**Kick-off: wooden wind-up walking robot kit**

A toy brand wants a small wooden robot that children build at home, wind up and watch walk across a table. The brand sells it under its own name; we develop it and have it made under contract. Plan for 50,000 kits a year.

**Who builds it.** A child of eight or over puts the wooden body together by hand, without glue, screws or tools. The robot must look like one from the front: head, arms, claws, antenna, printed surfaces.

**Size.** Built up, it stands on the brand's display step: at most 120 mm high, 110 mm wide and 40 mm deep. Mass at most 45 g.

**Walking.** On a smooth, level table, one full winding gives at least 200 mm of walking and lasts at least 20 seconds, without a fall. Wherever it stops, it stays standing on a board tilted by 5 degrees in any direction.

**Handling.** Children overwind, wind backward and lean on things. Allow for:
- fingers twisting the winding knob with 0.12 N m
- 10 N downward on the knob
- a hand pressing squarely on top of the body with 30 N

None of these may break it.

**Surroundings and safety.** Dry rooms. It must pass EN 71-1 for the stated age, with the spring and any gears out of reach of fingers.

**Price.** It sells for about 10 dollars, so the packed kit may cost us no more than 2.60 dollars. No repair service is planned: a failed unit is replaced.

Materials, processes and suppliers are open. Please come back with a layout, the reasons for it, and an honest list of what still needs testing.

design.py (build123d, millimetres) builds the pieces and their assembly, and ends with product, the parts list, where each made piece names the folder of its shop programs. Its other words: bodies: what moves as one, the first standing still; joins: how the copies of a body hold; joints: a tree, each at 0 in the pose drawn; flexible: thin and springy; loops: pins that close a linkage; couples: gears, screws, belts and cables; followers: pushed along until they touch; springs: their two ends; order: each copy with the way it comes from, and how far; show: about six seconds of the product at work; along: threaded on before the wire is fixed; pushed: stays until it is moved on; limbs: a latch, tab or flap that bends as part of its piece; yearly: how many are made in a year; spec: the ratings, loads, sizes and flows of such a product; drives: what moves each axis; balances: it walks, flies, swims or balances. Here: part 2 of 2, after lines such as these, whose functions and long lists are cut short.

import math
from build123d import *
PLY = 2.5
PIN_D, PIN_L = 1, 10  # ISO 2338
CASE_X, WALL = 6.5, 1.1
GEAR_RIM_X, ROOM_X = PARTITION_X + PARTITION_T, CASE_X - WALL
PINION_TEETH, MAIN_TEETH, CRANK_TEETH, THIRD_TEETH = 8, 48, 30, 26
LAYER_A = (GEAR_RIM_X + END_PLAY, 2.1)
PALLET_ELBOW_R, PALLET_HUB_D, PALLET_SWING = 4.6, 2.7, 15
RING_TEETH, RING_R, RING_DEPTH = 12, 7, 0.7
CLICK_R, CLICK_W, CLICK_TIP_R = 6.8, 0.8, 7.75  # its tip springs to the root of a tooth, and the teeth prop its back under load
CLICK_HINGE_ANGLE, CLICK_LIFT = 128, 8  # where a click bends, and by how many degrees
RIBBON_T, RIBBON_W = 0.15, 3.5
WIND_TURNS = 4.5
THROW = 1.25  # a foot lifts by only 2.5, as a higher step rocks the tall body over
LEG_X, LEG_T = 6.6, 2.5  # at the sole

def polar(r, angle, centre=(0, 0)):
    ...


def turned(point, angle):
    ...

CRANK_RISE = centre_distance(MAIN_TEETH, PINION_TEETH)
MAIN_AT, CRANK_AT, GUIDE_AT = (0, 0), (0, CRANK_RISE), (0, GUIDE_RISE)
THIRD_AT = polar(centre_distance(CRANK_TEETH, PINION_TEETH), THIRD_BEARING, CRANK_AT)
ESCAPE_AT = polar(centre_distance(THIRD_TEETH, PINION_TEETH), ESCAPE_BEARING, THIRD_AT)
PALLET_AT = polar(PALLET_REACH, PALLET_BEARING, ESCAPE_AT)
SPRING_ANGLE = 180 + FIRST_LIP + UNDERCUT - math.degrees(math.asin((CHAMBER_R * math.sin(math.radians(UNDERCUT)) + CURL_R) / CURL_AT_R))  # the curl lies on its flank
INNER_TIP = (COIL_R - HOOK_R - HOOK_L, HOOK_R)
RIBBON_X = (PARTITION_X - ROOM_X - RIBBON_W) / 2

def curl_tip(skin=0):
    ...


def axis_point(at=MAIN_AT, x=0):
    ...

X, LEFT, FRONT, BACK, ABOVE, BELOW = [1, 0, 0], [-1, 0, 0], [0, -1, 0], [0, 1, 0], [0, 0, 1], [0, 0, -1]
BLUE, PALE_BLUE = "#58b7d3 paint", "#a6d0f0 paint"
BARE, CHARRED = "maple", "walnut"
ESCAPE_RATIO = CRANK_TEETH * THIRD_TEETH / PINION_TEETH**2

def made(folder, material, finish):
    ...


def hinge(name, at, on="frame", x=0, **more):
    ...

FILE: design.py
def click(number, side):
    """One of the ratchet's two arms, which bends about its root."""
    root = polar(CLICK_R - CLICK_W / 2, CLICK_HINGE_ANGLE)
    xs, ys = sorted((side * root[0], side * RING_R)), sorted((side * (root[1] - WALL), side * CLICK_TIP_R))
    box = [[xs[0], ys[0], GEAR_RIM_X], [xs[1], ys[1], LAYER_A[1]]]
    return {"name": f"click {number}", "of": "Ratchet-1", "box": box, "at": axis_point((side * root[0], side * root[1])), "axis": X, "range": [-CLICK_LIFT, 0]}


def spring_point(tip):
    return axis_point(turned(tip, SPRING_ANGLE), RIBBON_X + RIBBON_W / 2)


def put(copies, way, travel=30):
    return {"put": copies.split(", "), "from": way, "travel": travel}


def pressed(copy, others):
    return [[copy, other, "press"] for other in others.split(", ")]


product = {
    "name": "Wooden wind-up robot",
    "yearly": 50000,
    "pieces": {
        "Chest": made("chest", "plywood", BLUE),
        "Back": made("back", "plywood", BLUE),
        "Knob side": made("knob_side", "plywood", CHARRED),
        "Plain side": made("plain_side", "plywood", CHARRED),
        "Lid": made("lid", "plywood", BLUE),
        "Front floor": made("front_floor", "plywood", CHARRED),
        "Rear floor": made("rear_floor", "plywood", CHARRED),
        "Motor retainer": made("motor_retainer", "plywood", BARE),
        "Shoulder beam": made("shoulder_beam", "plywood", "#3fa9a8 paint"),
        "Arm": made("arm", "plywood", PALE_BLUE),
        "Shoulder key": made("shoulder_key", "plywood", CHARRED),
        "Large neck disc": made("large_neck_disc", "plywood", CHARRED),
        "Small neck disc": made("small_neck_disc", "plywood", CHARRED),
        "Head spine": made("head_spine", "plywood", "#e8701e paint"),
        "Head plate": made("head_plate", "plywood", BLUE),
        "Head side": made("head_side", "plywood", CHARRED),
        "Face": made("face_panel", "plywood", BLUE),
        "Head back": made("face_panel", "plywood", BARE),
        "Antenna": made("antenna", "plywood", "black paint"),
        "Large ear disc": made("large_ear_disc", "plywood", CHARRED),
        "Small ear disc": made("small_ear_disc", "plywood", CHARRED),
        "Gear case": made("gear_case", "ABS", "white plastic"),
        "Partition": made("partition", "ABS", "white plastic"),
        "Spring case": made("spring_case", "ABS", "white plastic"),
        "Gear pin": {"bought": f"ISO2338 {PIN_D}x{PIN_L}"},
        "Mainspring": {**made("mainspring", "spring steel", "blackened steel"), "flexible": True},
        "Winding shaft": made("winding_shaft", "steel C45", "nickel"),
        "Ratchet": made("ratchet", "acetal (POM)", "white plastic"),
        "Knob": made("knob", "acetal (POM)", "#e2e6e4 plastic"),
        "Main wheel": made("main_wheel", "acetal (POM)", "white plastic"),
        "Crank shaft": made("crank_shaft", "steel C45", "nickel"),
        "Crank gear": made("crank_gear", "acetal (POM)", "white plastic"),
        "Third wheel": made("third_wheel", "acetal (POM)", "white plastic"),
        "Escape wheel": made("escape_wheel", "acetal (POM)", "white plastic"),
        "Pallet": made("pallet", "acetal (POM)", "white plastic"),
        "Eccentric": made("eccentric", "acetal (POM)", "white plastic"),
        "Left leg": made("left_leg", "ABS", "black plastic"),
        "Right leg": made("right_leg", "ABS", "black plastic"),
    },
    "bodies": {
        "frame": ["Gear case-1"],
        "main wheel": ["Main wheel-1"],
        "winder": ["Winding shaft-1", "Ratchet-1", "Knob-1"],
        "crank": ["Crank shaft-1", "Crank gear-1", "Eccentric-1", "Eccentric-2"],
        "third wheel": ["Third wheel-1"],
        "escape wheel": ["Escape wheel-1"],
        "pallet": ["Pallet-1"],
        "left leg": ["Left leg-1"],
        "right leg": ["Right leg-1"],
    },
    # The partition lies trapped in the case, and the case between the floor's halves and in the retainer.
    "joins": [  # the open notches of lid, rear floor, head sides and spine grip their tabs as the closed slots do
        ["Spring case-1", "Gear case-1", "snap"],
        *pressed("Spring case-1", "Gear pin-1, Gear pin-2, Gear pin-3"),
        *pressed("Winding shaft-1", "Ratchet-1, Knob-1"),
        *pressed("Crank shaft-1", "Crank gear-1, Eccentric-1, Eccentric-2"),
        *[join for side in ("Knob side-1", "Plain side-1") for join in pressed(side, "Front floor-1, Rear floor-1, Motor retainer-1, Shoulder beam-1, Chest-1, Back-1")],
        *pressed("Chest-1", "Front floor-1"),
        *pressed("Back-1", "Rear floor-1, Lid-1"),
        *pressed("Shoulder key-1", "Arm-1, Shoulder beam-1"),
        *pressed("Shoulder key-2", "Arm-2, Shoulder beam-1"),
        *pressed("Head spine-1", "Lid-1, Large neck disc-1, Small neck disc-1, Head plate-1, Large ear disc-1, Large ear disc-2, Small ear disc-1, Small ear disc-2"),
        *[join for side in ("Head side-1", "Head side-2") for join in pressed(side, "Head spine-1, Head plate-2, Face-1, Head back-1")],
        *pressed("Antenna-1", "Head plate-2"),
    ],
    "joints": [
        hinge("main wheel", MAIN_AT),
        hinge("winder", MAIN_AT, on="main wheel", range=[0, 360 * WIND_TURNS]),  # what the spring takes; half a turn later its curl slips and the knob turns on
        hinge("crank", CRANK_AT),
        hinge("third wheel", THIRD_AT),
        hinge("escape wheel", ESCAPE_AT),
        hinge("pallet", PALLET_AT, range=[-PALLET_SWING, PALLET_SWING]),
        hinge("left leg", (0, CRANK_RISE - THROW), on="crank", x=-LEG_X - LEG_T / 2),
        hinge("right leg", (0, CRANK_RISE + THROW), on="crank", x=LEG_X + LEG_T / 2),
    ],
    "loops": [{"between": [leg, "frame"], "type": "slot", "at": axis_point(GUIDE_AT, side * (LEG_X + LEG_T / 2)), "axis": X, "along": ABOVE} for side, leg in ((-1, "left leg"), (1, "right leg"))],
    "couples": [  # listed from the escape wheel, which sets the pace; the power runs from the main wheel
        {"follows": "third wheel", "drive": "escape wheel", "ratio": -PINION_TEETH / THIRD_TEETH, "between": ["Third wheel-1", "Escape wheel-1"]},
        {"follows": "crank", "drive": "third wheel", "ratio": -PINION_TEETH / CRANK_TEETH, "between": ["Crank gear-1", "Third wheel-1"]},
        {"follows": "main wheel", "drive": "crank", "ratio": -PINION_TEETH / MAIN_TEETH, "between": ["Main wheel-1", "Crank gear-1"]},
    ],
    "followers": [
        {"joint": "pallet", "between": ["Pallet-1", "Escape wheel-1"], "pushed": True},
        *[{"joint": f"click {n}", "between": [f"click {n}", "Main wheel-1"], "toward": 1} for n in (1, 2)],
    ],
    "limbs": [click(1, 1), click(2, -1)],
    "springs": [{"copy": "Mainspring-1", "from": ["frame", spring_point(curl_tip())], "to": ["winder", spring_point(INNER_TIP)]}],
    "order": [
        {"group": "crank", "steps": [{"put": ["Crank shaft-1"]}, put("Crank gear-1", LEFT)]},
        {"group": "winder", "steps": [{"put": ["Winding shaft-1"]}, put("Ratchet-1", X)]},
        {"group": "head", "steps": [
            {"put": ["Head spine-1"]},
            put("Head plate-1", BELOW),
            put("Head side-2", X),
            put("Head plate-2", LEFT, 50),
            put("Head side-1", LEFT),
            put("Face-1", FRONT),
            put("Head back-1", BACK),
            put("Antenna-1", ABOVE),
            put("Large ear disc-1", LEFT), put("Small ear disc-1", LEFT),
            put("Large ear disc-2", X), put("Small ear disc-2", X),
            put("Small neck disc-1", BELOW), put("Large neck disc-1", BELOW),
        ]},
        {"put": ["Spring case-1"]},  # open side up; pins, teeth, coils and eccentrics are greased as they go in
        put("Gear pin-1, Gear pin-2, Gear pin-3", X),
        put("Mainspring-1", X),  # pushed out of a winding sleeve; its last coil presses on the wall and keeps it there
        put("Partition-1", X),
        put("@winder", X, 50),  # its shaft finds the bearing first, and the inner hook shows through the partition
        put("Main wheel-1", X),
        put("Escape wheel-1", X),
        put("Pallet-1", X),
        put("@crank", X),
        put("Third wheel-1", X),
        put("Gear case-1", X),
        put("Right leg-1", X), put("Eccentric-2", X),
        put("Left leg-1", LEFT, 50), put("Eccentric-1", LEFT, 40),
        put("Knob-1", LEFT),
        put("Front floor-1", FRONT), put("Rear floor-1", BACK),  # pressed together in its grooves, they stay on the standing motor
        put("Back-1", BACK),
        put("Motor retainer-1", ABOVE),
        put("Plain side-1", X),
        {"put": ["Knob side-1"], "path": [[-PLY - 1, 0, 0], [0, 0, 50]]},
        put("Chest-1", FRONT),
        put("Shoulder beam-1", X, 70),
        put("Arm-1, Arm-2", FRONT, 4),
        put("Shoulder key-1, Shoulder key-2", FRONT),
        put("Lid-1", ABOVE),
        put("@head", ABOVE),
    ],
    "show": [
        {"move": {"winder": 2.5 * 360}, "seconds": 2.8},
        {"move": {"escape wheel": 4 * 360 * ESCAPE_RATIO}, "seconds": 3, "steady": True},
    ],
    # The wound spring is the only supply: there are no cables, boards or sensors. It gives 17 N mm fully wound and stalls
    # at about 3; the pallet holds the crank to 2 turns a second at first, 9 mm a turn, and it walks for about 30 seconds.
    "drives": [{"joint": "crank", "by": ["Mainspring-1", "Main wheel-1"], "rated": 0.0015, "peak": 0.0023, "speed": 720, "brake": False}],
    "balances": True,
    "spec": {
        "grams": 33,
        "loads": [  # fingers that twist and lean on the knob, and a hand that presses the robot down
            {"joint": "winder", "newton_metres": 0.12},
            {"on": "Knob-1", "newtons": 10, "way": BELOW},
            {"on": "Lid-1", "newtons": 30, "way": BELOW},
        ],
    },
}
